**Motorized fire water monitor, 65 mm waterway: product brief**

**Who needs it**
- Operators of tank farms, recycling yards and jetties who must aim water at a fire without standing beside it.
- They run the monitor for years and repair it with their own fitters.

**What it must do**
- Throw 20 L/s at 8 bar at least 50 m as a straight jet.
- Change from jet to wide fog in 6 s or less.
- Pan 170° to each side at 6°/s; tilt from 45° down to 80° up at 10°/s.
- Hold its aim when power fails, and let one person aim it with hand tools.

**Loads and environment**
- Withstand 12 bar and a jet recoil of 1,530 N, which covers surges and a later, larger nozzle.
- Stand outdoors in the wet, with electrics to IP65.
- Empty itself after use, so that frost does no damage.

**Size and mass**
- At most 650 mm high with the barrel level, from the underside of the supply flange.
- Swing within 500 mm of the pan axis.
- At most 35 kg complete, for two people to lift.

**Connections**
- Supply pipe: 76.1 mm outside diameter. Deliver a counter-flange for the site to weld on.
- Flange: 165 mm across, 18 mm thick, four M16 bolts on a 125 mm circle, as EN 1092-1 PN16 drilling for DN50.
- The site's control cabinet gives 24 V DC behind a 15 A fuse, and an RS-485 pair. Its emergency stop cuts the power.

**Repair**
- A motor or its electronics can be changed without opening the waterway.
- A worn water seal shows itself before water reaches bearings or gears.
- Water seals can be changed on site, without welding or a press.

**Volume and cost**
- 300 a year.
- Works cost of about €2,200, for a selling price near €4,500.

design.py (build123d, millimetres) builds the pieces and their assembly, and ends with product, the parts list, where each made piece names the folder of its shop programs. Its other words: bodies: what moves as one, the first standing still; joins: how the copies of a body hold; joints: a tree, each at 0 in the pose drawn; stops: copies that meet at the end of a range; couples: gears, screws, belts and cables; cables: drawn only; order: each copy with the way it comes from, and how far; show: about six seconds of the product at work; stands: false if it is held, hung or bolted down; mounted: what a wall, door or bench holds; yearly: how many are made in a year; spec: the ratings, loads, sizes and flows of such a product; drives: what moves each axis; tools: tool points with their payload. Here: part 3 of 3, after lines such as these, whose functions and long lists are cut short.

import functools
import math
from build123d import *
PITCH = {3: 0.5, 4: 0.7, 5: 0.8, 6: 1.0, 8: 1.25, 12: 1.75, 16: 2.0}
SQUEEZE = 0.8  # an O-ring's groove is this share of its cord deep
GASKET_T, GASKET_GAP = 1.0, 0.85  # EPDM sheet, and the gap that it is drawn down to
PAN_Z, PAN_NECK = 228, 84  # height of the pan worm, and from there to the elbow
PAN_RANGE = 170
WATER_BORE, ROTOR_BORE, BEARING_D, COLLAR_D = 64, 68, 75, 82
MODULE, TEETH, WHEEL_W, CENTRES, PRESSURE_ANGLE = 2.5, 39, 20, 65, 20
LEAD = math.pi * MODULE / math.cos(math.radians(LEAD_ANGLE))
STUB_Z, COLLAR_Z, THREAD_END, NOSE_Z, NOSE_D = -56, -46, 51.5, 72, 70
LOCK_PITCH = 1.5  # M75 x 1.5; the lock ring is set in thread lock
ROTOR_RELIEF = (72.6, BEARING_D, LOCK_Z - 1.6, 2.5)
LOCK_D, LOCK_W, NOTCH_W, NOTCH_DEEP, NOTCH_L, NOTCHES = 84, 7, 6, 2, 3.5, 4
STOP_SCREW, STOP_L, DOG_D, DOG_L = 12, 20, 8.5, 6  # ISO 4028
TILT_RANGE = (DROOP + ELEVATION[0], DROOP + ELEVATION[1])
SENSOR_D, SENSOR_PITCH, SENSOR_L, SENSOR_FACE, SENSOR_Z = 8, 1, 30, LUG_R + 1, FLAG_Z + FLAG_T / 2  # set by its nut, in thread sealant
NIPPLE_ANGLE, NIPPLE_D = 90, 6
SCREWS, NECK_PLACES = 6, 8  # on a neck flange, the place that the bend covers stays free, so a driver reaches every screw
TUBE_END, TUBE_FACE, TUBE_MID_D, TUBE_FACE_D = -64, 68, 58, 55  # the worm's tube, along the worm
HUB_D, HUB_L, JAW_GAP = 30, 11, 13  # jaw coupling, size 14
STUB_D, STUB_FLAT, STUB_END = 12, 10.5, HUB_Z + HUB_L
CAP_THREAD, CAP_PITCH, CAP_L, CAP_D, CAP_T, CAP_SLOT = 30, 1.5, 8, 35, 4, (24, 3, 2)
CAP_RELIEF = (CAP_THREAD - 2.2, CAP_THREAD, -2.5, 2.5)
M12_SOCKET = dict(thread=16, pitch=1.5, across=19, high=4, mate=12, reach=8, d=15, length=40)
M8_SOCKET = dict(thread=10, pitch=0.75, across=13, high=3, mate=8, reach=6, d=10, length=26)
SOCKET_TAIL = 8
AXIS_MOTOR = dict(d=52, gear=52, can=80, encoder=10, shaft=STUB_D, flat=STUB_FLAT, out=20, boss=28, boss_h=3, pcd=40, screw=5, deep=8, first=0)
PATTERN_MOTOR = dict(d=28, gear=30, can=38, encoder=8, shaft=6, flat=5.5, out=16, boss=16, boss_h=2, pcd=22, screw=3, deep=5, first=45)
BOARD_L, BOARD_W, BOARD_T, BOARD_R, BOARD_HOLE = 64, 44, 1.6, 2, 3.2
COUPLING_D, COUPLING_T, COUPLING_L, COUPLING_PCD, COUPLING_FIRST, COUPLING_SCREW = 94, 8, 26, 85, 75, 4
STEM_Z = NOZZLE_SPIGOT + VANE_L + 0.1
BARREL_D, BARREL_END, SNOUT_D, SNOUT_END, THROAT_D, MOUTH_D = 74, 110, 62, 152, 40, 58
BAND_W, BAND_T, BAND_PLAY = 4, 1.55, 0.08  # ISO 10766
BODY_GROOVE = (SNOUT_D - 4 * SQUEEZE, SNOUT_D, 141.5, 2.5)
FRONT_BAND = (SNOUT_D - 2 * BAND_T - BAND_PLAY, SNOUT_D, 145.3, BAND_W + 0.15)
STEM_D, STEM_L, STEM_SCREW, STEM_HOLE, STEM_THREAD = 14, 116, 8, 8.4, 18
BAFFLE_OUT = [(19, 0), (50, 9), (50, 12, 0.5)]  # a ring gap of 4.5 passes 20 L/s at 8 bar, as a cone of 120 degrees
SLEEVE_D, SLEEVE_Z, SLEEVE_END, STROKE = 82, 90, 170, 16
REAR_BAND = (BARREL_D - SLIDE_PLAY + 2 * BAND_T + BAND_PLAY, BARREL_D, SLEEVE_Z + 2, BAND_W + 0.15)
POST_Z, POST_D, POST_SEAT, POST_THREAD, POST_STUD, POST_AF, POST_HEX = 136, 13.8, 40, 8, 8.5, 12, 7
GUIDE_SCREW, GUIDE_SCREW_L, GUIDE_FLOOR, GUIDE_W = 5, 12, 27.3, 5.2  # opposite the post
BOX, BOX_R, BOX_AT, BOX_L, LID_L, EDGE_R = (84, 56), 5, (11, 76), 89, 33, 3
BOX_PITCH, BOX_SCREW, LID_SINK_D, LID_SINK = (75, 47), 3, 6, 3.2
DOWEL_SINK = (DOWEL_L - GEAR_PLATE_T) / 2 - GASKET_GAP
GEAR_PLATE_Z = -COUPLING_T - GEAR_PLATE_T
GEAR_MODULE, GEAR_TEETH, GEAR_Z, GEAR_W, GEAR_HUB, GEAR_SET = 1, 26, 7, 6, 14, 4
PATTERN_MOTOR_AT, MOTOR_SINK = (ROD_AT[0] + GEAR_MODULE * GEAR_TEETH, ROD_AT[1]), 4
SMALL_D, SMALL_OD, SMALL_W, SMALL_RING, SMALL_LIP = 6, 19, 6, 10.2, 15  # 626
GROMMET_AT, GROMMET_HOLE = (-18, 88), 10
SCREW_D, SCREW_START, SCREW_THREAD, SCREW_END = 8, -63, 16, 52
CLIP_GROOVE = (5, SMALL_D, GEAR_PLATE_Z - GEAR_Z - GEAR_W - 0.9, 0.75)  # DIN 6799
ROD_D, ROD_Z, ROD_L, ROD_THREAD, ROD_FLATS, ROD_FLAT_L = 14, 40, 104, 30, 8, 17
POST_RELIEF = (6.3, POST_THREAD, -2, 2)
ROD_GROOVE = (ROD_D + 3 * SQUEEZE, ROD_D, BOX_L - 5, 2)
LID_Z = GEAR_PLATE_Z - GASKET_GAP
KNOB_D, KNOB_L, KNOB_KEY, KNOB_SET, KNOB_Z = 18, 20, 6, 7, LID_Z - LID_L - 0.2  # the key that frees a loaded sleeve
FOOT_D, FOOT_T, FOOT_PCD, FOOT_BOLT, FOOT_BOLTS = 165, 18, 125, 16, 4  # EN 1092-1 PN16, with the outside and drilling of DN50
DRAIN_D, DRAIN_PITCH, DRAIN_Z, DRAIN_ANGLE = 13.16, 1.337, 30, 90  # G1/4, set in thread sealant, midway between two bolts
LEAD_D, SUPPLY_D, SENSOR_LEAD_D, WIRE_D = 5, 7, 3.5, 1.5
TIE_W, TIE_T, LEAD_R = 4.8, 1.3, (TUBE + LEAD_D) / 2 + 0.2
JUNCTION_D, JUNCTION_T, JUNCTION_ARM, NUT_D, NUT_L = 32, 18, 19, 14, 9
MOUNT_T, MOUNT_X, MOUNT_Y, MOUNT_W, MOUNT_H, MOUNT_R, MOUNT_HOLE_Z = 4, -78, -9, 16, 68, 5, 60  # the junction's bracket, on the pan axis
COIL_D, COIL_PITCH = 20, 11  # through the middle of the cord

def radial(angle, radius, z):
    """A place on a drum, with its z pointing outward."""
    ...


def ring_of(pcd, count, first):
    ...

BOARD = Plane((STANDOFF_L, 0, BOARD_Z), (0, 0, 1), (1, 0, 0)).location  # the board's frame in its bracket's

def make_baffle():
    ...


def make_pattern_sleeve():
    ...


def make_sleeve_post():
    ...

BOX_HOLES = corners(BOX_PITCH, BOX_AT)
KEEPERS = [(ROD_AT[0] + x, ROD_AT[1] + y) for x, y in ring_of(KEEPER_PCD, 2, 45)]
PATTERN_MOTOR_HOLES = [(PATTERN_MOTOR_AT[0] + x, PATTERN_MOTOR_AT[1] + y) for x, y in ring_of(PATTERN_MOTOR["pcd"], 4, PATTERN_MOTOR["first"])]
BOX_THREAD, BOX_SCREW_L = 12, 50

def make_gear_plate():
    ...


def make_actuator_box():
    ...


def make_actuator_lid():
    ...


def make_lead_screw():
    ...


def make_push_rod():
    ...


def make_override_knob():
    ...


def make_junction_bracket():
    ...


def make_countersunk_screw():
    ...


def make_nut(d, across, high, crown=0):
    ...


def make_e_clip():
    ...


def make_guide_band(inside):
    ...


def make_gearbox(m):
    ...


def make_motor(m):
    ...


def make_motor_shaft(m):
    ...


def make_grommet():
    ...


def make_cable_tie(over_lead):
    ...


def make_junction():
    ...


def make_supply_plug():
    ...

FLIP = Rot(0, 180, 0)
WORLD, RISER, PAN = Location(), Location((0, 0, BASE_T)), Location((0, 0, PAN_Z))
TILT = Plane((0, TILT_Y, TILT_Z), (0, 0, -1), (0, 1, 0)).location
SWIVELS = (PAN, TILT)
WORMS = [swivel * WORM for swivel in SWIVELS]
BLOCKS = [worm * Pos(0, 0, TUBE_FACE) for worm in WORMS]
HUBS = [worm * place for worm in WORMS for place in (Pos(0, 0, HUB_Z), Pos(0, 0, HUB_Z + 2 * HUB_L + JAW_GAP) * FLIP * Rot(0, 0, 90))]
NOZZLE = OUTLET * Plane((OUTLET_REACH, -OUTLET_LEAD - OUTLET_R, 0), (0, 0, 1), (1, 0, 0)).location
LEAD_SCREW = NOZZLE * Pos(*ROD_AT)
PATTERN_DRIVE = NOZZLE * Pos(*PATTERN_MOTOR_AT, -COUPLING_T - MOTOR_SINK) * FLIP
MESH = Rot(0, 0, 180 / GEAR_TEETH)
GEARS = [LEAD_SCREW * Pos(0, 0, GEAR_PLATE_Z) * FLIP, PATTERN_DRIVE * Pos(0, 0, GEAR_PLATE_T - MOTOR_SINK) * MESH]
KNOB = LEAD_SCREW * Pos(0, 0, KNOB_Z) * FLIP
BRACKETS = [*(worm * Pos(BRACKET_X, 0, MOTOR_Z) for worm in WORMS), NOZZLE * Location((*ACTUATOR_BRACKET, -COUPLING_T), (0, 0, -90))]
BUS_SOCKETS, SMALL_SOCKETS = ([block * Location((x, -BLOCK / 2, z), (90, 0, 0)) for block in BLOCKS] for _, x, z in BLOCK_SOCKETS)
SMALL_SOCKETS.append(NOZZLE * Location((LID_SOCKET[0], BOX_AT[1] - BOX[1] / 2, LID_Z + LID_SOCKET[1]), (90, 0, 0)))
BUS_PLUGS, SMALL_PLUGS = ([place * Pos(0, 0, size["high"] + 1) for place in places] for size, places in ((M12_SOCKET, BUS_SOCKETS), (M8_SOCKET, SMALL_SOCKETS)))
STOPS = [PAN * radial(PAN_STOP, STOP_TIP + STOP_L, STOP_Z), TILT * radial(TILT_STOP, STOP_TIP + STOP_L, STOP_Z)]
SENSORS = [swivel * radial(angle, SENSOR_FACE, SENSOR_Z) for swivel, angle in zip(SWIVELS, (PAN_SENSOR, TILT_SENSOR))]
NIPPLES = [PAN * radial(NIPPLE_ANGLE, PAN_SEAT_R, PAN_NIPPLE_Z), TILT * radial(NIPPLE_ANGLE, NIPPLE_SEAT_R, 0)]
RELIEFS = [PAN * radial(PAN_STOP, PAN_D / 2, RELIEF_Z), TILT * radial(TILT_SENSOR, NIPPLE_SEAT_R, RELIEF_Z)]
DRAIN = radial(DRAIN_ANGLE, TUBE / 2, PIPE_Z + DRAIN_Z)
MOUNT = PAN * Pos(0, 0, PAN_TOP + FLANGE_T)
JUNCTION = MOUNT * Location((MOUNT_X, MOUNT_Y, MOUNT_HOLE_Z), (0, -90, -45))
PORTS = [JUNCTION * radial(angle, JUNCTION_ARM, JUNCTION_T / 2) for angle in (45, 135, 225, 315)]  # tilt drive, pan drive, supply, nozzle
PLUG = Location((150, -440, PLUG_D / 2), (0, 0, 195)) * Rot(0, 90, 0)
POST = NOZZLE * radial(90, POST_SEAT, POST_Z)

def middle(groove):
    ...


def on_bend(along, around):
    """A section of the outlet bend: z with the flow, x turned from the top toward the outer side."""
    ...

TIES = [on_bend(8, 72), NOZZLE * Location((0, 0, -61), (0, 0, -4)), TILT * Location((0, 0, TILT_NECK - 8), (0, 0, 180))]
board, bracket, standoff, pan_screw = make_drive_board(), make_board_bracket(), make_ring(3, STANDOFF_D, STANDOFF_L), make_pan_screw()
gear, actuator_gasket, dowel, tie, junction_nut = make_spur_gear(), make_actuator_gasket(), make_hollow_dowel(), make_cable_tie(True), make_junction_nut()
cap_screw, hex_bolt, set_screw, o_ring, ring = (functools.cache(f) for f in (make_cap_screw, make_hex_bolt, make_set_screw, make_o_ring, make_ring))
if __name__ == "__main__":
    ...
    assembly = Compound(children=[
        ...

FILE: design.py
        NOZZLE * Pos(0, 0, STEM_Z + STEM_L) * make_baffle(),  # Baffle-1
        NOZZLE * Pos(0, 0, STEM_Z + STEM_L + BAFFLE_OUT[-1][1] - 0.05) * make_countersunk_screw(),  # Baffle screw, thread lock-1
        NOZZLE * middle(BODY_GROOVE) * o_ring(58, 2),  # Sleeve O-ring-1
        NOZZLE * Pos(0, 0, FRONT_BAND[2] + 0.07) * make_guide_band(FRONT_BAND[0]),  # Front guide band-1
        NOZZLE * Pos(0, 0, REAR_BAND[2] + 0.07) * make_guide_band(REAR_BAND[0] - 2 * BAND_T),  # Rear guide band-1
        NOZZLE * make_pattern_sleeve(),  # Pattern sleeve-1
        NOZZLE * radial(270, POST_SEAT, POST_Z) * cap_screw(GUIDE_SCREW, GUIDE_SCREW_L),  # Guide screw, thread lock-1
        POST * make_sleeve_post(),  # Sleeve post-1

        NOZZLE * Pos(0, 0, GEAR_PLATE_Z) * make_gear_plate(),  # Gear plate-1
        LEAD_SCREW * Pos(0, 0, GEAR_PLATE_Z) * ring(SMALL_D, SMALL_RING, SMALL_W),  # Screw bearing inner ring-1
        LEAD_SCREW * Pos(0, 0, GEAR_PLATE_Z) * ring(SMALL_RING + 0.6, SMALL_OD, SMALL_W),  # Screw bearing outer ring-1
        *[NOZZLE * Pos(x, y, GEAR_PLATE_Z - 0.8) * ring(3.2, 9, 0.8) for x, y in KEEPERS],  # Keeper washer
        *[NOZZLE * Pos(x, y, GEAR_PLATE_Z - 0.8) * FLIP * pan_screw for x, y in KEEPERS],  # Keeper screw, thread lock
        NOZZLE * Pos(*GROMMET_AT, GEAR_PLATE_Z) * make_grommet(),  # Grommet-1
        LEAD_SCREW * make_lead_screw(),  # Lead screw-1
        *[place * gear for place in GEARS],  # Spur gear
        *[place * radial(90, PATTERN_MOTOR["flat"] - SMALL_D / 2 + 4, GEAR_SET) * set_screw(3, 4) for place in GEARS],  # Gear set screw, thread lock
        LEAD_SCREW * Pos(0, 0, CLIP_GROOVE[2] + 0.02) * make_e_clip(),  # E-clip-1
        LEAD_SCREW * Pos(0, 0, ROD_Z) * make_push_rod(),  # Push rod-1
        PATTERN_DRIVE * make_gearbox(PATTERN_MOTOR),  # Pattern gearbox-1
        PATTERN_DRIVE * make_motor(PATTERN_MOTOR),  # Pattern motor-1
        PATTERN_DRIVE * MESH * make_motor_shaft(PATTERN_MOTOR),  # Pattern motor shaft-1
        *[NOZZLE * Pos(x, y, GEAR_PLATE_Z) * FLIP * cap_screw(3, 8) for x, y in PATTERN_MOTOR_HOLES],  # Pattern motor screw, thread lock
        *[NOZZLE * Pos(*BOX_AT, z - (GASKET_T - GASKET_GAP) / 2) * actuator_gasket for z in (-COUPLING_T, LID_Z)],  # Actuator gasket
        *[NOZZLE * Pos(x, y, LID_Z - DOWEL_SINK) * dowel for x, y in BOX_HOLES],  # Hollow dowel
        NOZZLE * Pos(0, 0, GASKET_GAP - COUPLING_T) * make_actuator_box(),  # Actuator box-1
        LEAD_SCREW * Pos(0, 0, GASKET_GAP - COUPLING_T) * middle(ROD_GROOVE) * o_ring(14, 1.5),  # Rod O-ring-1
        NOZZLE * Pos(0, 0, LID_Z) * make_actuator_lid(),  # Actuator lid-1
        *[NOZZLE * Pos(x, y, LID_Z - LID_L + LID_SINK) * FLIP * cap_screw(BOX_SCREW, BOX_SCREW_L) for x, y in BOX_HOLES],  # Lid screw, thread lock
        LEAD_SCREW * Pos(0, 0, LID_Z - LID_L + 1) * o_ring(6, 1.5),  # Knob O-ring-1
        KNOB * make_override_knob(),  # Override knob-1
        KNOB * radial(90, PATTERN_MOTOR["flat"] - SMALL_D / 2 + 6, KNOB_SET) * set_screw(3, 6),  # Knob set screw, thread lock-1

        MOUNT * make_junction_bracket(),  # Junction bracket-1
        JUNCTION * make_junction(),  # Junction-1
        *[place * junction_nut for place in PORTS],  # Junction nut
        JUNCTION * Pos(0, 0, JUNCTION_T) * cap_screw(4, 30),  # Junction screw-1
        JUNCTION * Pos(0, 0, -MOUNT_T) * FLIP * make_nut(4, 7, 3.2, 1.8),  # Junction lock nut-1
        *[place * tie for place in TIES],  # Cable tie
        PAN * Location((0, 0, PAN_NECK - 4), (0, 0, 135)) * make_cable_tie(False),  # Neck tie-1
        PLUG * make_supply_plug(),  # Supply plug-1
    ])


# ================================================================ cables
def way(body, *points, frame=RISER):
    """Points of a cable, each with its direction, in a frame."""
    turn = Location((0, 0, 0), frame.orientation)
    return [[body, [round(v, 2) for v in (frame * Pos(*p)).position], [round(v, 3) for v in (turn * Pos(*Vector(d).normalized())).position]] for p, d in points]


def cable(d, *ways):
    return {"d": d, "finish": "black rubber", "through": [point for w in ways for point in w]}


def from_port(port):
    return way("turret", ((0, 0, 1), (0, 0, 1)), ((0, 0, NUT_L + 1), (0, 0, 1)), frame=PORTS[port])


def into_plug(body, size, place):
    return way(body, ((0, 0, size["length"] + 1), (0, 0, -1)), ((0, 0, size["length"] - 5), (0, 0, -1)), frame=place)


def from_socket(body, place):
    return way(body, ((0, 0, -SOCKET_TAIL), (0, 0, -1)), frame=place)


def socket(body, bracket, x, y, direction):
    return way(body, ((x, y, BOARD_T + 2.6), direction), frame=BRACKETS[bracket] * BOARD)


def coiled_cord():
    """The coil that takes up the pan, from the drum down to the floor."""
    rest = (COIL_D + SUPPLY_D) / 2 + 0.5
    spine = Edge.make_spline([Vector(p) for p in ((-98, -15, 210), (-102, -21, 151), (-109, -43, 102), (-118, -85, 58), (-122, -140, rest + 10), (-140, -220, rest), (-160, -300, rest))])
    quarters, points = 4 * round(spine.length / COIL_PITCH), []
    for k in range(quarters + 1):
        along = spine % (k / quarters)
        side = along.cross(Vector(1, 0.3, 0)).normalized()
        out = side * math.cos(k * math.pi / 2) + along.cross(side) * math.sin(k * math.pi / 2)
        points.append((spine @ (k / quarters) + out * (COIL_D / 2), along.cross(out) * (math.pi * COIL_D) + along * COIL_PITCH))
    return way("base", *points, frame=WORLD)


BUS_X, SENSE_X, MOTOR_Y = -8, -26, 13  # the board's sockets: bus and sensor on its side, motor and encoder at its end
POWER_IN, SIGNAL_IN = 11, 3  # how far a lead reaches into a socket, JST VH and PH
BUS, SENSE = ((x, BOARD_W / 2 - deep, (0, -1, 0)) for x, deep in ((BUS_X, POWER_IN), (SENSE_X, SIGNAL_IN)))
# Supply: one rail, 24 V DC, from the control cabinet, whose 15 A fuse and stop button cut it. All three drives at their
#   ratings take 7.2 A, and 10.7 A at their peaks. The cord's four cores (2 x 1.5 mm2, and a pair for RS-485) end in a 25 A plug;
#   the 16 A junction gives all four to each drive.
# Each board has a 7 A fuse, a reversing bridge that limits the current to 6 A, and a 5 V, 50 mA rail for its logic and encoder.
#   Its controller reads the current and holds it to the motor's peak.
#   pan board:     pan motor (4.4 A, 6 A peak) and encoder, pan home sensor (24 V)
#   tilt board:    tilt motor (2.3 A, 3.7 A peak) and encoder, tilt home sensor (24 V)
#   pattern board: pattern motor (0.5 A, 1 A peak) and encoder; it finds the sleeve's stops by the current
# The worms and the lead screw lock themselves, so there are no brakes, and the count that a controller stores at each halt holds
#   through a power cut; it is set anew whenever a flag's edge passes.
# Outside, each lead ends in a moulded plug. Inside, a socket's tail has a loop of slack: the board is plugged in before it is lowered.
CABLES = [
    cable(SUPPLY_D, from_port(2), way("turret", ((-89, -4, 284), (-0.1, 0.4, -1)), ((-89, 12, 255), (0, 0.25, -1)), ((-90, 4, 220), (-0.1, -0.5, -1))), coiled_cord(),
          way("base", ((-145, -370, 4), (0.6, -0.8, 0)), ((-20, -450, 4), (1, -0.2, 0)), frame=WORLD), way("base", ((0, 0, 60), (0, 0, -1)), ((0, 0, 26), (0, 0, -1)), frame=PLUG)),
    cable(LEAD_D, from_port(1), way("turret", ((-74, 56, 322), (0.45, 1, -0.4)), ((-30, 104, 316), (0.9, 0.5, 0.1)), ((45, 116, 324), (1, 0, 0))), into_plug("turret", M12_SOCKET, BUS_PLUGS[0])),
    cable(LEAD_D, from_port(0), way("turret", ((-97, 34, 380), (-0.2, 1, 0.1)), ((-110, 94, 404), (-0.1, 0.2, 1))), into_plug("turret", M12_SOCKET, BUS_PLUGS[1])),
    cable(LEAD_D, from_port(3), way("turret", ((-64, -60, 346), (0.7, -0.6, 0.45)), ((-32, -82, 390), (0.3, -0.25, 1)), ((-32, -88, 438), (-0.2, 0, 1))),
          way("barrel", ((-42, -78, 496), (0.05, 0.05, 1))), *(way("barrel", ((LEAD_R, 0, 0), (0, 0, 1)), frame=place) for place in (TIES[0], on_bend(35, 53), on_bend(62, 33), on_bend(88, 12), TIES[1])),
          into_plug("barrel", M8_SOCKET, SMALL_PLUGS[2])),
    cable(SENSOR_LEAD_D, way("turret", ((0, 0, SENSOR_L), (0, 0, 1)), frame=SENSORS[0]), way("turret", ((-2, 99, 255), (0, 0, 1)), ((4, 101, 284), (0.3, 0, 1)), ((28, 103, 301), (1, 0, 0))),
          into_plug("turret", M8_SOCKET, SMALL_PLUGS[0])),
    cable(SENSOR_LEAD_D, way("turret", ((0, 0, SENSOR_L), (0, 0, 1)), frame=SENSORS[1]), way("turret", ((95, 26, 508), (-0.1, 1, 0.6)), ((30, 54, 543), (-1, 0.25, 0.1))),
          way("turret", ((LEAD_R - 0.7, 0, 0), (0, 0, 1)), frame=TIES[2]), way("turret", ((-22, 86, 545), (-1, 0, 0)), ((-70, 80, 515), (-0.7, -0.1, -0.7)), ((-99, 75, 470), (-0.3, -0.2, -0.9))),
          into_plug("turret", M8_SOCKET, SMALL_PLUGS[1])),
    *(cable(3.5, from_socket("turret", BUS_SOCKETS[k]),
            way("turret", ((5, -30.5, 60), (0, 0, 1)), ((-10, -31, 100), (-1, 0, 0)), ((-26, -29, 80), (-0.2, 0, -1)), ((-33, -29, 61), (-0.2, 0.1, -1)), frame=BLOCKS[k]), socket("turret", k, *BUS)) for k in (0, 1)),
    *(cable(2, from_socket("turret", SMALL_SOCKETS[k]),
            way("turret", ((-14, -29, 42), (0.3, 0, 1)), ((-8, -31, 66), (0, 0, 1)), ((-15, -31, 80), (-1, 0, 0)), ((-23, -30, 62), (-0.1, 0, -1)), ((-31, -29, 42), (-0.4, 0.2, -1)), frame=BLOCKS[k]),
            socket("turret", k, *SENSE)) for k in (0, 1)),
    cable(3.5, from_socket("barrel", SMALL_SOCKETS[2]),
          way("barrel", ((22, 80, -39), (-1, 0.4, 0)), ((-3, 87, -37), (-1, 0.1, 0.2)), ((*GROMMET_AT, -17), (0, 0, 1)), ((*GROMMET_AT, 3), (0, 0, 1)), frame=NOZZLE), socket("barrel", 2, *BUS)),
    *(cable(d, socket("turret", k, BOARD_L / 2 - deep, side * MOTOR_Y, (1, 0, 0)),
            way("turret", ((-33, -side * 10, 224), (0, 0, 1)), ((-21, -side * 7, 237), (1, 0, 0)), ((-5, -side * 6, 236), (1, 0, 0)), frame=WORMS[k]))
      for k in (0, 1) for side, d, deep in ((1, 3.5, POWER_IN), (-1, 3, SIGNAL_IN))),
    *(cable(2, socket("barrel", 2, BOARD_L / 2 - deep, side * MOTOR_Y, (1, 0, 0)),
            way("barrel", ((20 - side * 10, 83, 69), (side * 0.4, -1, 0)), ((PATTERN_MOTOR_AT[0] - side * 1.5, 74, 65.6), (0, -1, -0.2)), frame=NOZZLE))
      for side, deep in ((1, POWER_IN), (-1, SIGNAL_IN))),
]


# ================================================================ product
def made(name, material, finish, **more):
    return {"folder": name.lower().replace(" ", "_"), "material": material, "finish": finish, **more}


def bought(name, material, finish, grams=None, **more):
    return {"bought": name, "material": material, "finish": finish, **({"grams": grams} if grams else {}), **more}


def thread(male, d, pitch, start, end):
    return {"male": male, "d": d, "pitch": pitch, "from": list(start), "to": list(end)}


def motor_pieces(axis, name, m, grams):
    holes = [thread(False, m["screw"], PITCH[m["screw"]], (x, y, 0), (x, y, -m["deep"])) for x, y in ring_of(m["pcd"], 4, m["first"])]
    return {f"{axis} gearbox": bought(name, "steel and zinc", "steel", grams[0], threads=holes), f"{axis} motor": bought(name, "zinc steel", "grey zinc steel", grams[1]),
            f"{axis} motor shaft": bought(name, "steel C45", "steel", grams[2])}


def connector_pieces(name, kind, s, grams):
    wall, mate = thread(True, s["thread"], s["pitch"], (0, 0, -SOCKET_TAIL), (0, 0, 0)), thread(True, s["mate"], 1, (0, 0, s["high"]), (0, 0, s["high"] + s["reach"] + 1))
    return {f"{name} socket": bought(f"panel connector {kind}, IP67, with its seal and 250 mm of leads", "brass, nickel plated", "nickel", grams[0], threads=[wall, mate]),
            f"{name} plug": bought(f"moulded cable connector {kind}, IP67", "pa66", "black plastic", grams[1], threads=[thread(False, s["mate"], 1, (0, 0, 0), (0, 0, s["reach"]))])}


STAINLESS, ALUMINIUM = "stainless steel 304", "aluminium 6061-T6"
SATIN, BRIGHT, BROWN, DRUM, GREY, BLACK = "#9a9690 stainless steel", "stainless steel", "#4a3630 paint", "#77786e paint", "#62636a paint", "#232426 anodised aluminium"
WORM_CAP_THREAD = [thread(False, CAP_THREAD, CAP_PITCH, (CENTRES, TUBE_END + 1.5 * SQUEEZE, 0), (CENTRES, TUBE_END + CAP_L + 3, 0))]

MADE = {
    "Base flange": ("mild steel S235", BROWN), "Riser foot": ("mild steel S235", BROWN), "Riser pipe": ("mild steel S235", BROWN), "Riser head": ("mild steel S235", BROWN),
    "Inlet flange": (STAINLESS, SATIN), "Rotor": (STAINLESS, SATIN), "Bearing spacer": (ALUMINIUM, "aluminium"),
    "Worm wheel": ("phosphor bronze", "bronze"),  # hard-drawn hollow bar CuSn8 R450, which yields at 280 MPa or more
    "Pan home flag": ("mild steel S235", "blackened steel"), "Tilt home flag": ("mild steel S235", "blackened steel"),
    "Pan stop ring": ("wear steel 450 HB", "blackened steel"), "Tilt stop ring": ("wear steel 450 HB", "blackened steel"), "Lock ring": ("phosphor bronze", "bronze"),
    "Pan housing": ("aluminium A356", DRUM), "Tilt housing": ("aluminium A356", DRUM),  # heat-treated to T6 before they are machined
    "Cover ring": (ALUMINIUM, DRUM), "Pan neck flange": (STAINLESS, SATIN), "Tilt neck flange": (STAINLESS, SATIN), "Outlet bend": (STAINLESS, SATIN), "Coupling ring": (STAINLESS, BRIGHT),
    "Worm": ("case-hardening steel 16MnCr5", "ground steel"), "Worm cap": ("acetal (POM)", "black plastic"), "Bearing carrier": (ALUMINIUM, "aluminium"),
    "Drive block": (ALUMINIUM, GREY), "Motor plate": (ALUMINIUM, "aluminium"), "Cover gasket": ("rubber EPDM", "black rubber"),
    "Cover flange": ("aluminium 5052-H32", GREY), "Motor cover": ("aluminium 3003-H14", GREY),
    "Drive board": ("FR4", "green plastic"), "Board bracket": ("aluminium 5052-H32", "aluminium"), "Junction bracket": ("structural steel S355", "black paint"),
    "Nozzle body": (ALUMINIUM, BLACK), "Straightener": (ALUMINIUM, BLACK), "Stem": (STAINLESS, BRIGHT), "Baffle": (STAINLESS, BRIGHT),
    "Pattern sleeve": (ALUMINIUM, BLACK), "Sleeve post": ("stainless steel 303", BRIGHT), "Gear plate": (ALUMINIUM, BLACK), "Actuator box": (ALUMINIUM, BLACK),
    "Actuator lid": (ALUMINIUM, BLACK), "Actuator gasket": ("rubber EPDM", "black rubber"), "Lead screw": ("stainless steel 303", BRIGHT),
    "Spur gear": ("brass C360", "brass"), "Push rod": ("brass C360", "nickel"), "Override knob": ("stainless steel 303", BRIGHT), "Hollow dowel": ("stainless steel 303", BRIGHT),
}
MADE_THREADS = {
    "Rotor": [thread(True, BEARING_D, LOCK_PITCH, (0, 0, ROTOR_RELIEF[2] + ROTOR_RELIEF[3]), (0, 0, THREAD_END))],
    "Lock ring": [thread(False, BEARING_D, LOCK_PITCH, (0, 0, 0), (0, 0, LOCK_W))],
    "Worm cap": [thread(True, CAP_THREAD, CAP_PITCH, (0, 0, -CAP_L), (0, 0, CAP_RELIEF[2]))], "Pan housing": WORM_CAP_THREAD, "Tilt housing": WORM_CAP_THREAD,
    "Lead screw": [thread(True, SCREW_D, PITCH[SCREW_D], (0, 0, SCREW_THREAD), (0, 0, SCREW_END))],
    "Push rod": [thread(False, SCREW_D, PITCH[SCREW_D], (0, 0, 0), (0, 0, ROD_THREAD))],
    "Sleeve post": [thread(True, POST_THREAD, PITCH[POST_THREAD], (0, 0, -POST_STUD), (0, 0, POST_RELIEF[2]))],  # set in thread lock
    "Pattern sleeve": [thread(False, POST_THREAD, PITCH[POST_THREAD], (0, SNOUT_D / 2, POST_Z), (0, POST_SEAT, POST_Z))],
}
LOCKED = ", thread lock"
FASTENERS = {
    "Sensor nut": "ISO4035 M8x1", "Standoff": "STANDOFF M3x6", "E-clip": "DIN6799 5", "Junction screw": "ISO4762 M4x30", "Junction lock nut": "ISO10511 M4",
    **{name + LOCKED: size for name, size in {
        "Foot bolt": "ISO4017 M16x35", "Inlet bolt": "ISO4017 M8x20", "Board screw": "ISO7045 M3x6", "Lid screw": "ISO4762 M3x50",
        "Pan flange screw": "ISO4762 M6x20", "Tilt flange screw": "ISO4762 M5x14", "Cover ring screw": "ISO4762 M5x14",
        "Hub set screw": "ISO4026 M4x10", "Block screw": "ISO4762 M4x16", "Plate screw": "ISO4762 M4x12", "Motor screw": "ISO4762 M5x12", "Cover screw": "ISO4762 M4x12",
        "Bracket screw": "ISO7045 M3x6", "Nozzle screw": "ISO4762 M4x16", "Actuator screw": "ISO4762 M4x14", "Stem screw": "ISO4762 M8x40", "Baffle screw": "ISO10642 M8x25",
        "Guide screw": "ISO4762 M5x12", "Keeper screw": "ISO7045 M3x6", "Gear set screw": "ISO4026 M3x4",
        "Pattern motor screw": "ISO4762 M3x8", "Knob set screw": "ISO4026 M3x6"}.items()},
}
O_RINGS = {"Flange": "86x2", "Collar": "82x2", "Guard": "70x2", "Neck": "102x2", "Cover ring": "91x2", "Carrier": "35x1.5", "Cap": "30x1.5", "Nozzle": "66x2", "Sleeve": "58x2", "Rod": "14x1.5", "Knob": "6x1.5"}
THICK_BEARING = "deep groove ball bearing 75 x 105 x 16 (61915-2RS), sealed, 19.3 kN static"
SWIVEL_BEARING = "thin section bearing 75 x 95 x 10 (61815-2RS), radial, sealed, 11 kN"
THRUST_BEARING = "axial ball bearing 51102, 15 x 28 x 9, 18 kN"
NEEDLE_BEARING = "drawn cup needle bearing HK1512, 15 x 21 x 12"
JAW_COUPLING = "jaw coupling size 14, 30 x 35, steel hubs, D bores 12 mm, 64 shore D, 16 N m, 32 N m peak"
CABLE_JUNCTION = "four-way cable junction, 4 poles, 24 V 16 A, IP68"
CABLE_TIE = bought("cable tie 4.8 x 300, nylon, UV-stabilised, 220 N", "pa66", "white plastic", 2)
PIECES = {
    **{name: made(name, *how, **({"threads": MADE_THREADS[name]} if name in MADE_THREADS else {})) for name, how in MADE.items()},
    **{name: bought(size, "stainless steel A4", BRIGHT) for name, size in FASTENERS.items()},
    **{f"{name} O-ring": bought(f"ORING {size}", "rubber NBR", "black rubber") for name, size in O_RINGS.items()},
    **motor_pieces("Pan", "planetary gear motor 52 mm, 24 V 80 W, 40 rpm, 15 N m, encoder", AXIS_MOTOR, (590, 670, 23)),
    **motor_pieces("Tilt", "planetary gear motor 52 mm, 24 V 40 W, 65 rpm, 4.7 N m, encoder", AXIS_MOTOR, (590, 670, 23)),
    **motor_pieces("Pattern", "planetary gear motor 28 mm, 24 V 6 W, 150 rpm, 0.3 N m, encoder", PATTERN_MOTOR, (85, 80, 5)),
    "Main bearing outer ring": bought(THICK_BEARING, "bearing steel", "ground steel", 165),
    "Main bearing inner ring": bought(THICK_BEARING, "bearing steel", "ground steel", 128),
    "Main bearing balls": bought(THICK_BEARING, "steel balls in a steel cage", "bright steel", 67),
    "Swivel bearing outer ring": bought(SWIVEL_BEARING, "bearing steel", "ground steel", 66),
    "Swivel bearing inner ring": bought(SWIVEL_BEARING, "bearing steel", "ground steel", 59),
    "Swivel bearing balls": bought(SWIVEL_BEARING, "steel balls in a brass cage", "brass", 18),
    "Thrust bearing housing washer": bought(THRUST_BEARING, "bearing steel 100Cr6", "ground steel", 8.9),
    "Thrust bearing shaft washer": bought(THRUST_BEARING, "bearing steel 100Cr6", "ground steel", 15.1),
    "Needle bearing cup": bought(NEEDLE_BEARING, "case-hardened sheet steel", "bright steel", 6),
    "Needle bearing needles": bought(NEEDLE_BEARING, "bearing steel 100Cr6 needles in a steel cage", "bright steel", 5),
    "Screw bearing inner ring": {"bought": "BEARING 626"}, "Screw bearing outer ring": {"bought": "BEARING 626"},
    "Stop screw" + LOCKED: bought("dog-point set screw ISO4028 M12x20, 45H, zinc flake", "alloy steel 42CrMo4", "grey zinc steel", 11,
                                  threads=[thread(True, STOP_SCREW, PITCH[STOP_SCREW], (0, 0, DOG_L - STOP_L), (0, 0, 0))]),
    "Foot washer": bought("small washer ISO7092 M16, 17 x 28 x 2.5", "stainless steel A4", BRIGHT, 7.7),
    "Sealing washer": bought("bonded seal M4, 4.5 x 7 x 1, nitrile", "stainless steel A4", BRIGHT, 0.2),
    "Keeper washer": bought("large washer ISO7093 M3, 9 x 0.8", "stainless steel A4", BRIGHT, 0.3),
    "Key": bought("parallel key DIN6885 B 8 x 7 x 36, steel C45", "steel C45", "bright steel", 15.8),
    "Cup seal": bought("rod seal 70 x 80 x 6, U-cup, 40 bar", "rubber NBR", "black rubber", 7),
    "Shaft seal": bought("rotary shaft seal 15 x 26 x 7, type A, nbr", "rubber", "black rubber", 5.5),
    "Front guide band": bought("guide band 4 x 1.55, PTFE with bronze, cut for a 62 mm bore", "PTFE", "#6b5440 plastic", 3.6, flexible=True),
    "Rear guide band": bought("guide band 4 x 1.55, PTFE with bronze, cut for a 73.5 mm rod", "PTFE", "#6b5440 plastic", 4.5, flexible=True),
    "Coupling hub": bought(JAW_COUPLING, "sintered steel", "steel", 54, threads=[thread(False, 4, 0.7, (0, STUB_FLAT - STUB_D / 2, HUB_L / 2), (0, HUB_D / 2, HUB_L / 2))]),
    "Coupling spider": bought(JAW_COUPLING, "polyurethane 64 shore d", "green plastic", 5),
    "Elbow": bought("butt-weld elbow 90 degrees, 1D, 76.1 x 2.9, R 76", STAINLESS, SATIN, 630),
    "Return bend": bought("butt-weld return bend 180 degrees, 76.1 x 2.9, R 63.5, EN 10253-4", STAINLESS, SATIN, 1050),
    "Grease nipple": bought("stainless cone nipple for grease, M6", "stainless steel A2", BRIGHT, 3, threads=[thread(True, NIPPLE_D, 1, (0, 0, -5.5), (0, 0, 0))]),
    "Relief valve": bought("grease relief valve M6, opens at 0.3 bar", "stainless steel A2", BRIGHT, 3, threads=[thread(True, NIPPLE_D, 1, (0, 0, -5.5), (0, 0, 0))]),
    "Home sensor": bought("inductive proximity sensor M8 x 1, 24 V, PNP, 2 mm, IP67", STAINLESS, BRIGHT, 12, threads=[thread(True, SENSOR_D, SENSOR_PITCH, (0, 0, 0), (0, 0, SENSOR_L - 5))]),
    "Drain valve": bought("automatic drain valve G1/4, shuts at 0.5 bar", "brass", "brass", 38, threads=[thread(True, DRAIN_D, DRAIN_PITCH, (0, 0, -7), (0, 0, 2))]),
    "Grommet": bought("EPDM grommet, 10 mm hole, 7 mm bore, 8 mm wall", "rubber EPDM", "black rubber", 0.8),
    **connector_pieces("Bus", "M12 T, 4 pins, 63 V, 12 A", M12_SOCKET, (24, 18)), **connector_pieces("Small", "M8 A, 4 pins, 30 V, 3 A", M8_SOCKET, (8, 5)),
    "Junction": bought(CABLE_JUNCTION, "pa66", "black plastic", 35), "Junction nut": bought(CABLE_JUNCTION, "brass, nickel plated", "nickel", 7),
    "Cable tie": CABLE_TIE, "Neck tie": CABLE_TIE,
    "Supply plug": bought("circular plug WS20-4, 4 contacts, 500 V, 25 A", "zinc alloy, nickel plated", "nickel", 52),
}


def each(name, *numbers):
    return [f"{name}-{n}" for n in numbers]


def of(k, name, count=1):
    """The copies that belong to unit k (0 pan, 1 tilt, 2 pattern), which has count of them."""
    return each(name, *range(k * count + 1, (k + 1) * count + 1))


def toward(frame, *direction):
    return way("", ((0, 0, 0), direction), frame=frame)[0][2]


def point(frame, *place):
    return way("", (place, (0, 0, 1)), frame=frame)[0][1]


def put(copies, frame, direction, travel, **more):
    return {"put": [copies] if isinstance(copies, str) else copies, "from": toward(frame, *direction), "travel": travel, **more}


def put_each(copies, *how):
    return [put(copy, *how) for copy in copies]


AXES = ("Pan", "Tilt")
AHEAD, BACK, SIDE = (0, 0, 1), (0, 0, -1), (0, 1, 0)


def rotor_body(k):
    one = ("Rotor", "Main bearing inner ring", "Swivel bearing inner ring", "Key", "Worm wheel", "Lock ring")
    return [*(c for name in one for c in of(k, name)), *of(k, "Bearing spacer", 2), f"{AXES[k]} stop ring-1", f"{AXES[k]} home flag-1"]


def worm_body(k):
    return [*of(k, "Worm"), *of(k, "Thrust bearing shaft washer", 2), *of(k, "Coupling hub", 2), *of(k, "Hub set screw" + LOCKED, 2), *of(k, "Coupling spider"), f"{AXES[k]} motor shaft-1"]


def board_copies(k):
    return [*of(k, "Board bracket"), *of(k, "Bracket screw" + LOCKED, 2), *of(k, "Standoff", 3), *of(k, "Drive board"), *of(k, "Board screw" + LOCKED, 3)]


def housing_body(k):
    one = ("Cup seal", "Guard O-ring", "Collar O-ring", "Neck O-ring", "Main bearing balls", "Main bearing outer ring", "Swivel bearing balls", "Swivel bearing outer ring",
           "Stop screw" + LOCKED, "Home sensor", "Sensor nut", "Grease nipple", "Relief valve", "Bearing carrier", "Shaft seal", "Worm cap", "Cap O-ring",
           "Drive block", "Motor plate", "Cover gasket", "Cover flange", "Motor cover", "Bus socket", "Bus plug", "Small socket", "Small plug")
    two = ("Thrust bearing housing washer", "Needle bearing cup", "Needle bearing needles")
    four = ["Sealing washer", *(name + " screw" + LOCKED for name in ("Block", "Plate", "Motor", "Cover"))]
    return [*(c for names, count in ((one, 1), (two, 2), (["Carrier O-ring"], 3), (four, 4)) for name in names for c in of(k, name, count)), *board_copies(k),
            *(f"{AXES[k]} {name}-1" for name in ("housing", "neck flange", "gearbox", "motor")), *neck_screws(k)]


def neck_screws(k):
    return of(0, f"{AXES[k]} flange screw" + LOCKED, NECK_PLACES - 1)


def fill_swivel(k):
    """Bearings and wheel go down the rotor, inside the housing."""
    frame = SWIVELS[k]
    bearing = lambda name: [f"{name} bearing {part}-{k + 1}" for part in ("inner ring", "balls", "outer ring")]
    return [put(bearing("Main"), frame, AHEAD, 108), put(f"Bearing spacer-{2 * k + 1}", frame, AHEAD, 92),
            {"put": of(k, "Key"), "path": [[5 * v for v in toward(frame, 1, 0, 0)], [85 * v for v in toward(frame, *AHEAD)]]},
            put(of(k, "Worm wheel"), frame, AHEAD, 86), put(f"{AXES[k]} stop ring-1", frame, AHEAD, 63), put(f"{AXES[k]} home flag-1", frame, AHEAD, 54),
            put(f"Bearing spacer-{2 * k + 2}", frame, AHEAD, 48), put(bearing("Swivel"), frame, AHEAD, 42), put(of(k, "Lock ring"), frame, AHEAD, 32)]


def needle_bearing(n):
    return [f"Needle bearing cup-{n}", f"Needle bearing needles-{n}"]


def fit_board(k):
    """The board goes in on its bracket, past the motor."""
    frame = BRACKETS[k]
    return [{"group": f"board {k}", "steps": [
                {"put": of(k, "Board bracket")}, put(of(k, "Standoff", 3), frame, (-1, 0, 0), 8), put(of(k, "Drive board"), frame, (1, 0, 0), 20), put(of(k, "Board screw" + LOCKED, 3), frame, (1, 0, 0), 10)]},
            put(f"@board {k}", frame, AHEAD, 150), put(of(k, "Bracket screw" + LOCKED, 2), frame, AHEAD, 150)]


def fit_drive(k):
    """The worm goes in as a cartridge, wound into mesh by its hexagon; then block, motor and cover."""
    frame, axis = WORMS[k], AXES[k]
    thrust = lambda n: [f"Thrust bearing {part}-{2 * k + n}" for part in ("shaft washer", "housing washer")]
    return [
        put(needle_bearing(2 * k + 1), frame, BACK, 40),
        {"group": f"{axis} carrier", "steps": [{"put": of(k, "Bearing carrier")}, put(needle_bearing(2 * k + 2), frame, AHEAD, 48),
                                               put(of(k, "Shaft seal"), frame, AHEAD, 36), put(of(k, "Carrier O-ring", 3), frame, AHEAD, 34)]},
        {"group": f"{axis} cartridge", "steps": [
            {"put": of(k, "Worm")}, put(thrust(1), frame, BACK, 40), put(thrust(2), frame, AHEAD, 44), put(f"@{axis} carrier", frame, AHEAD, 37),
            put(f"Coupling hub-{2 * k + 1}", frame, AHEAD, 30), put(f"Hub set screw{LOCKED}-{2 * k + 1}", frame, SIDE, 18), put(of(k, "Coupling spider"), frame, AHEAD, 18)]},
        put(f"@{axis} cartridge", frame, AHEAD, 126, lead=round(LEAD, 4), at=point(frame, 0, 0, 0)),
        put(of(k, "Cap O-ring"), frame, BACK, 5), put(of(k, "Worm cap"), frame, BACK, 12),
        put(of(k, "Drive block"), frame, AHEAD, 10), put(of(k, "Sealing washer", 4), frame, AHEAD, 60), put(of(k, "Block screw" + LOCKED, 4), frame, AHEAD, 75),
        {"group": f"{axis} motor", "steps": [
            {"put": of(k, "Motor plate")}, put([f"{axis} {part}-1" for part in ("gearbox", "motor", "motor shaft")], frame, AHEAD, 90),
            put(of(k, "Motor screw" + LOCKED, 4), frame, BACK, 15), put(f"Coupling hub-{2 * k + 2}", frame, BACK, 15), put(f"Hub set screw{LOCKED}-{2 * k + 2}", HUBS[2 * k + 1], SIDE, 14)]},
        put(f"@{axis} motor", frame, AHEAD, 75), put(of(k, "Plate screw" + LOCKED, 4), frame, AHEAD, 55),
        put([*of(k, "Bus socket"), *of(k, "Small socket")], frame, (0, -1, 0), 10), *fit_board(k),
        put(of(k, "Cover gasket"), frame, AHEAD, 110),
        {"group": f"{axis} cover", "steps": [{"put": of(k, "Cover flange")}, put(of(k, "Motor cover"), frame, AHEAD, 10)]},
        put(f"@{axis} cover", frame, AHEAD, 110), put(of(k, "Cover screw" + LOCKED, 4), frame, AHEAD, 15),
        put(of(k, "Stop screw" + LOCKED), STOPS[k], AHEAD, 24), put(of(k, "Home sensor"), SENSORS[k], AHEAD, 18), put(of(k, "Sensor nut"), SENSORS[k], AHEAD, 20),
        put(of(k, "Grease nipple"), NIPPLES[k], AHEAD, 8), put(of(k, "Relief valve"), RELIEFS[k], AHEAD, 8)]


ORDER = [
    {"group": "riser", "steps": [{"put": ["Riser foot-1"]}, put("Riser pipe-1", WORLD, AHEAD, 12), put("Riser head-1", WORLD, AHEAD, 10)]},
    {"put": ["Base flange-1"]}, put("Flange O-ring-1", WORLD, AHEAD, 5), put("@riser", WORLD, AHEAD, 10),
    *put_each(of(0, "Foot washer", FOOT_BOLTS), WORLD, AHEAD, 10), *put_each(of(0, "Foot bolt" + LOCKED, FOOT_BOLTS), WORLD, AHEAD, 40), put("Drain valve-1", DRAIN, AHEAD, 10), put("Flange O-ring-2", WORLD, AHEAD, 5),
    {"group": "inlet", "steps": [{"put": ["Inlet flange-1"]}, put("Rotor-1", PAN, AHEAD, 15)]},
    {"group": "lower waterway", "steps": [
        {"put": ["Pan neck flange-1"]}, put("Elbow-1", WORLD, AHEAD, 10), put("Return bend-1", WORLD, SIDE, 10), put("Tilt neck flange-1", TILT, BACK, 10),
        *(put(of(k, name), SWIVELS[k], BACK, 38) for k in (0, 1) for name in ("Cup seal", "Guard O-ring", "Neck O-ring"))]},
    {"group": "tilt housing", "steps": [
        {"put": ["Cover ring-1"]}, put("Collar O-ring-2", TILT, AHEAD, 10), put("Cover ring O-ring-1", TILT, AHEAD, 12), put("Tilt housing-1", TILT, AHEAD, 15),
        put(of(0, "Cover ring screw" + LOCKED, SCREWS), TILT, BACK, 16)]},
    {"group": "upper waterway", "steps": [
        {"put": ["Rotor-2"]}, put("Outlet bend-1", TILT, BACK, 10), put("Coupling ring-1", NOZZLE, AHEAD, 10), put("@tilt housing", TILT, AHEAD, 128), *fill_swivel(1)]},
    put("@inlet", WORLD, AHEAD, 10), *put_each(of(0, "Inlet bolt" + LOCKED, SCREWS), WORLD, BACK, 22),
    {"group": "pan housing", "steps": [{"put": ["Pan housing-1"]}, put("Collar O-ring-1", PAN, BACK, 8)]},
    put("@pan housing", PAN, AHEAD, 118), *fill_swivel(0), put("@lower waterway", PAN, AHEAD, 42),
    put("Junction bracket-1", WORLD, (-1, 0, 0), 30), *put_each(neck_screws(0), PAN, AHEAD, 22),
    put("@upper waterway", TILT, BACK, 42), *put_each(neck_screws(1), TILT, AHEAD, 18), *fit_drive(0), *fit_drive(1),
    {"group": "stem", "steps": [{"put": ["Straightener-1"]}, put("Stem-1", NOZZLE, AHEAD, 10), put(f"Stem screw{LOCKED}-1", NOZZLE, BACK, 42)]},
    {"group": "sleeve", "steps": [{"put": ["Pattern sleeve-1"]}, put("Rear guide band-1", NOZZLE, BACK, 8), put("Sleeve post-1", POST, AHEAD, 10)]},
    {"group": "nozzle", "steps": [
        {"put": ["Nozzle body-1"]}, put("@stem", NOZZLE, BACK, 150), put("Baffle-1", NOZZLE, AHEAD, 10), put(f"Baffle screw{LOCKED}-1", NOZZLE, AHEAD, 28),
        put("Sleeve O-ring-1", NOZZLE, AHEAD, 18), put("Front guide band-1", NOZZLE, AHEAD, 15), put("@sleeve", NOZZLE, AHEAD, 78),
        put(f"Guide screw{LOCKED}-1", NOZZLE, (0, -1, 0), 10), put("Nozzle O-ring-1", NOZZLE, BACK, 6)]},
    put("@nozzle", NOZZLE, AHEAD, 12), *put_each(of(0, "Nozzle screw" + LOCKED, 4), NOZZLE, BACK, 18),
    {"group": "box", "steps": [{"put": ["Actuator box-1"]}, put("Rod O-ring-1", NOZZLE, AHEAD, 8)]},
    {"group": "lid", "steps": [{"put": ["Actuator lid-1"]}, put("Small socket-3", NOZZLE, (0, -1, 0), 10)]},
    {"group": "actuator", "steps": [
        {"put": ["Gear plate-1"]}, put("Grommet-1", NOZZLE, BACK, 6), put(["Screw bearing inner ring-1", "Screw bearing outer ring-1"], NOZZLE, BACK, 10), put(of(0, "Keeper washer", 2), NOZZLE, BACK, 5),
        put(of(0, "Keeper screw" + LOCKED, 2), NOZZLE, BACK, 8), put([f"Pattern {part}-1" for part in ("gearbox", "motor", "motor shaft")], NOZZLE, AHEAD, 100),
        put(of(0, "Pattern motor screw" + LOCKED, 4), NOZZLE, BACK, 10), put("Lead screw-1", NOZZLE, AHEAD, 60),
        *(step for k in (0, 1) for step in (put(of(k, "Spur gear"), NOZZLE, BACK, 50), put(of(k, "Gear set screw" + LOCKED), GEARS[k], SIDE, 8))),
        put("E-clip-1", NOZZLE, (-1, 0, 0), 10), put("Push rod-1", NOZZLE, AHEAD, 15), *fit_board(2),
        put(of(0, "Hollow dowel", 4), NOZZLE, BACK, 14), put("Actuator gasket-1", NOZZLE, AHEAD, 160), put("@box", NOZZLE, AHEAD, 160), put("Actuator gasket-2", NOZZLE, BACK, 50),
        put("@lid", NOZZLE, BACK, 50), put(of(0, "Lid screw" + LOCKED, 4), NOZZLE, BACK, 53), put("Knob O-ring-1", NOZZLE, BACK, 18), put("Override knob-1", NOZZLE, BACK, 16),
        put(f"Knob set screw{LOCKED}-1", NOZZLE, SIDE, 10)]},
    put("@actuator", NOZZLE, SIDE, 60), put(of(0, "Actuator screw" + LOCKED, 2), NOZZLE, BACK, 16),
    put(["Junction-1", *of(0, "Junction nut", 4)], JUNCTION, AHEAD, 10), put("Junction screw-1", JUNCTION, AHEAD, 28), put("Junction lock nut-1", JUNCTION, BACK, 8),
    *(put(f"{name} plug-{k + 1}", place, AHEAD, size["reach"] + 1) for name, size, places in (("Bus", M12_SOCKET, BUS_PLUGS), ("Small", M8_SOCKET, SMALL_PLUGS)) for k, place in enumerate(places)),
    {"put": [*of(0, "Cable tie", 3), "Neck tie-1"], "in_place": "tied"}, put("Supply plug-1", WORLD, AHEAD, 20),
]

BODIES = {
    "base": ["Base flange-1", *rotor_body(0)],
    "turret": [*housing_body(0), *housing_body(1), "Elbow-1", "Return bend-1", "Cover ring-1", "Cover ring O-ring-1", *of(0, "Cover ring screw" + LOCKED, SCREWS),
               *(f"Junction{part}-1" for part in ("", " bracket", " screw", " lock nut")), *of(0, "Junction nut", 4), "Cable tie-3", "Neck tie-1"],
    "barrel": [*rotor_body(1), *board_copies(2), "Small socket-3", "Small plug-3", *of(0, "Hollow dowel", 4), *of(0, "Lid screw" + LOCKED, 4), *of(0, "Pattern motor screw" + LOCKED, 4), *of(0, "Nozzle screw" + LOCKED, 4),
               *(f"{name}-1" for name in ("Outlet bend", "Coupling ring", "Nozzle O-ring", "Nozzle body", "Straightener", "Stem", "Stem screw" + LOCKED, "Baffle", "Baffle screw" + LOCKED, "Sleeve O-ring",
                                          "Front guide band", "Gear plate", "Grommet", "Screw bearing outer ring", "Pattern gearbox", "Pattern motor", "Actuator box", "Rod O-ring", "Actuator lid", "Knob O-ring")),
               *(c for name in ("Actuator screw" + LOCKED, "Keeper washer", "Keeper screw" + LOCKED, "Actuator gasket", "Cable tie") for c in of(0, name, 2))],
    "sleeve": ["Pattern sleeve-1", f"Guide screw{LOCKED}-1", "Rear guide band-1", "Sleeve post-1", "Push rod-1"],
    "pan worm": worm_body(0),
    "tilt worm": worm_body(1),
    "lead screw": ["Lead screw-1", "Screw bearing inner ring-1", "Spur gear-1", f"Gear set screw{LOCKED}-1", "E-clip-1", "Override knob-1", f"Knob set screw{LOCKED}-1"],
    "pattern pinion": ["Pattern motor shaft-1", "Spur gear-2", f"Gear set screw{LOCKED}-2"],
}


def joint(name, kind, on, moves, frame, axis=AHEAD, **more):
    return {"name": name, "type": kind, "on": on, "moves": moves, "at": point(frame, 0, 0, 0), "axis": toward(frame, *axis), **more}


TIP = point(NOZZLE, 0, 0, STEM_Z + STEM_L + BAFFLE_OUT[-1][1])
product = {
    "name": "Motorized fire water monitor",
    "yearly": 300,
    "pieces": PIECES,
    "bodies": BODIES,
    # All welds are TIG. Those of the waterway are purged with argon and made in a fixture that holds the flanges by their spigots and the
    # rotor on a cooled copper mandrel; seal bores, bolt patterns, the keyway and the inlet's face are cut afterwards, in line on the weldment.
    "joins": [*([a + "-1", b + "-1", "weld"] for a, b in (("Riser pipe", "Riser foot"), ("Riser pipe", "Riser head"), ("Rotor", "Inlet flange"), ("Elbow", "Pan neck flange"), ("Elbow", "Return bend"),
                                                          ("Return bend", "Tilt neck flange"), ("Outlet bend", "Coupling ring"))), ["Outlet bend-1", "Rotor-2", "weld"],
              *([f"Motor cover-{n}", f"Cover flange-{n}", "weld"] for n in (1, 2)),
              *([f"Needle bearing cup-{2 * k + n}", seat, "press"] for k in (0, 1) for n, seat in ((1, f"{AXES[k]} housing-1"), (2, f"Bearing carrier-{k + 1}"))),
              *([f"Main bearing outer ring-{k + 1}", f"{AXES[k]} housing-1", "press"] for k in (0, 1)), *([f"Shaft seal-{n}", f"Bearing carrier-{n}", "press"] for n in (1, 2)),
              *([washer, f"Worm-{k + 1}", "press"] for k in (0, 1) for washer in of(k, "Thrust bearing shaft washer", 2)),
              *([standoff, f"Board bracket-{k + 1}", "press"] for k in range(3) for standoff in of(k, "Standoff", 3)),
              *([tie, tube, "tie"] for tie, tube in (("Cable tie-1", "Outlet bend-1"), ("Cable tie-2", "Outlet bend-1"), ("Cable tie-3", "Tilt neck flange-1"), ("Neck tie-1", "Pan neck flange-1")))],
    "joints": [
        joint("pan", "hinge", "base", "turret", PAN, range=[-PAN_RANGE, PAN_RANGE]),
        joint("tilt", "hinge", "turret", "barrel", TILT, BACK, range=list(TILT_RANGE)),
        joint("pattern", "slide", "barrel", "sleeve", NOZZLE * Pos(0, 0, BARREL_END), range=[-STROKE, 0]),
        joint("pan worm", "hinge", "turret", "pan worm", WORMS[0]),
        joint("tilt worm", "hinge", "turret", "tilt worm", WORMS[1]),
        joint("lead screw", "hinge", "barrel", "lead screw", LEAD_SCREW),
        joint("pattern pinion", "hinge", "barrel", "pattern pinion", NOZZLE * Pos(*PATTERN_MOTOR_AT)),
    ],
    "couples": [
        {"follows": "pan worm", "drive": "pan", "ratio": TEETH, "between": ["Worm-1", "Worm wheel-1"]},
        {"follows": "tilt worm", "drive": "tilt", "ratio": TEETH, "between": ["Worm-2", "Worm wheel-2"]},
        {"follows": "lead screw", "drive": "pattern", "ratio": -360 / PITCH[SCREW_D], "between": ["Lead screw-1", "Push rod-1"]},
        {"follows": "pattern pinion", "drive": "lead screw", "ratio": -1, "between": ["Spur gear-2", "Spur gear-1"]},
    ],
    "stops": [{"joint": "pattern", "at": at, "between": [copy, "Nozzle body-1"]} for at, copy in ((-STROKE, "Pattern sleeve-1"), (0, f"Guide screw{LOCKED}-1"))],
    # At the joint: the gear motor's torque x 39 x 0.37 through the worm (friction 0.12; 0.32 from rest, at 0.15).
    # The jet runs 173 mm beside the pan axis: with the seals, its recoil asks 150 N m of the pan drive at 8 bar, and 220 N m at 12 bar;
    #   from rest the peak gives 250. At 150 N m the wheel's flanks bear 400 MPa of the 425 allowed (ISO/TS 14521), and at the
    #   265 N m that the locked worm holds, its roots 60 MPa in shear of 92.
    # The lead screw passes a quarter of its work, and the sleeve's guide bands take a fifth of the rod's push.
    "drives": [
        {"joint": "pan", "by": ["Pan gearbox-1", "Pan motor shaft-1"], "rated": 215, "peak": 290, "speed": 6},
        {"joint": "tilt", "by": ["Tilt gearbox-1", "Tilt motor shaft-1"], "rated": 68, "peak": 110, "speed": 10},
        {"joint": "pattern", "by": ["Pattern gearbox-1", "Pattern motor shaft-1"], "rated": 240, "peak": 450, "speed": 3.1},
    ],
    "tools": [{"on": "Baffle-1", "at": TIP, "payload_kg": 1.5}],  # the water in bend and nozzle; the true payload is the jet's recoil, under the loads
    "cables": CABLES,
    "order": ORDER,
    "show": [{"move": {"tilt": 68, "pan": -30}, "seconds": 2}, {"move": {"pattern": -STROKE}, "seconds": 1}, {"move": {"pan": 35, "tilt": 90}, "seconds": 1.5},
             {"move": {"pattern": 0, "pan": 0, "tilt": 0}, "seconds": 2}],
    "stands": False,
    "mounted": ["Base flange-1"],
    "spec": {
        "grams": 26100,
        "volts": 24, "watts": 175, "ip": 65, "use": "outdoor, wet",
        "mates": [["Riser foot-1", f"PCD {FOOT_PCD}"]],
        # the structure is sized for the recoil of 40 L/s, which the locked pan worm holds, and for 1.5 times the working pressure
        "loads": [{"on": "Nozzle body-1", "newtons": 1530, "way": toward(NOZZLE, *BACK), "at": point(NOZZLE, 0, 0, BARREL_END)},
                  {"joint": "pan", "newton_metres": 265}, {"in": "Outlet bend-1", "bar": 12}],
        "flows": [{"of": "water", "bar": 12, "in": [0, 0, 4], "out": point(NOZZLE, 0, 0, SLEEVE_END - 4), "bore": 4}],
    },
}
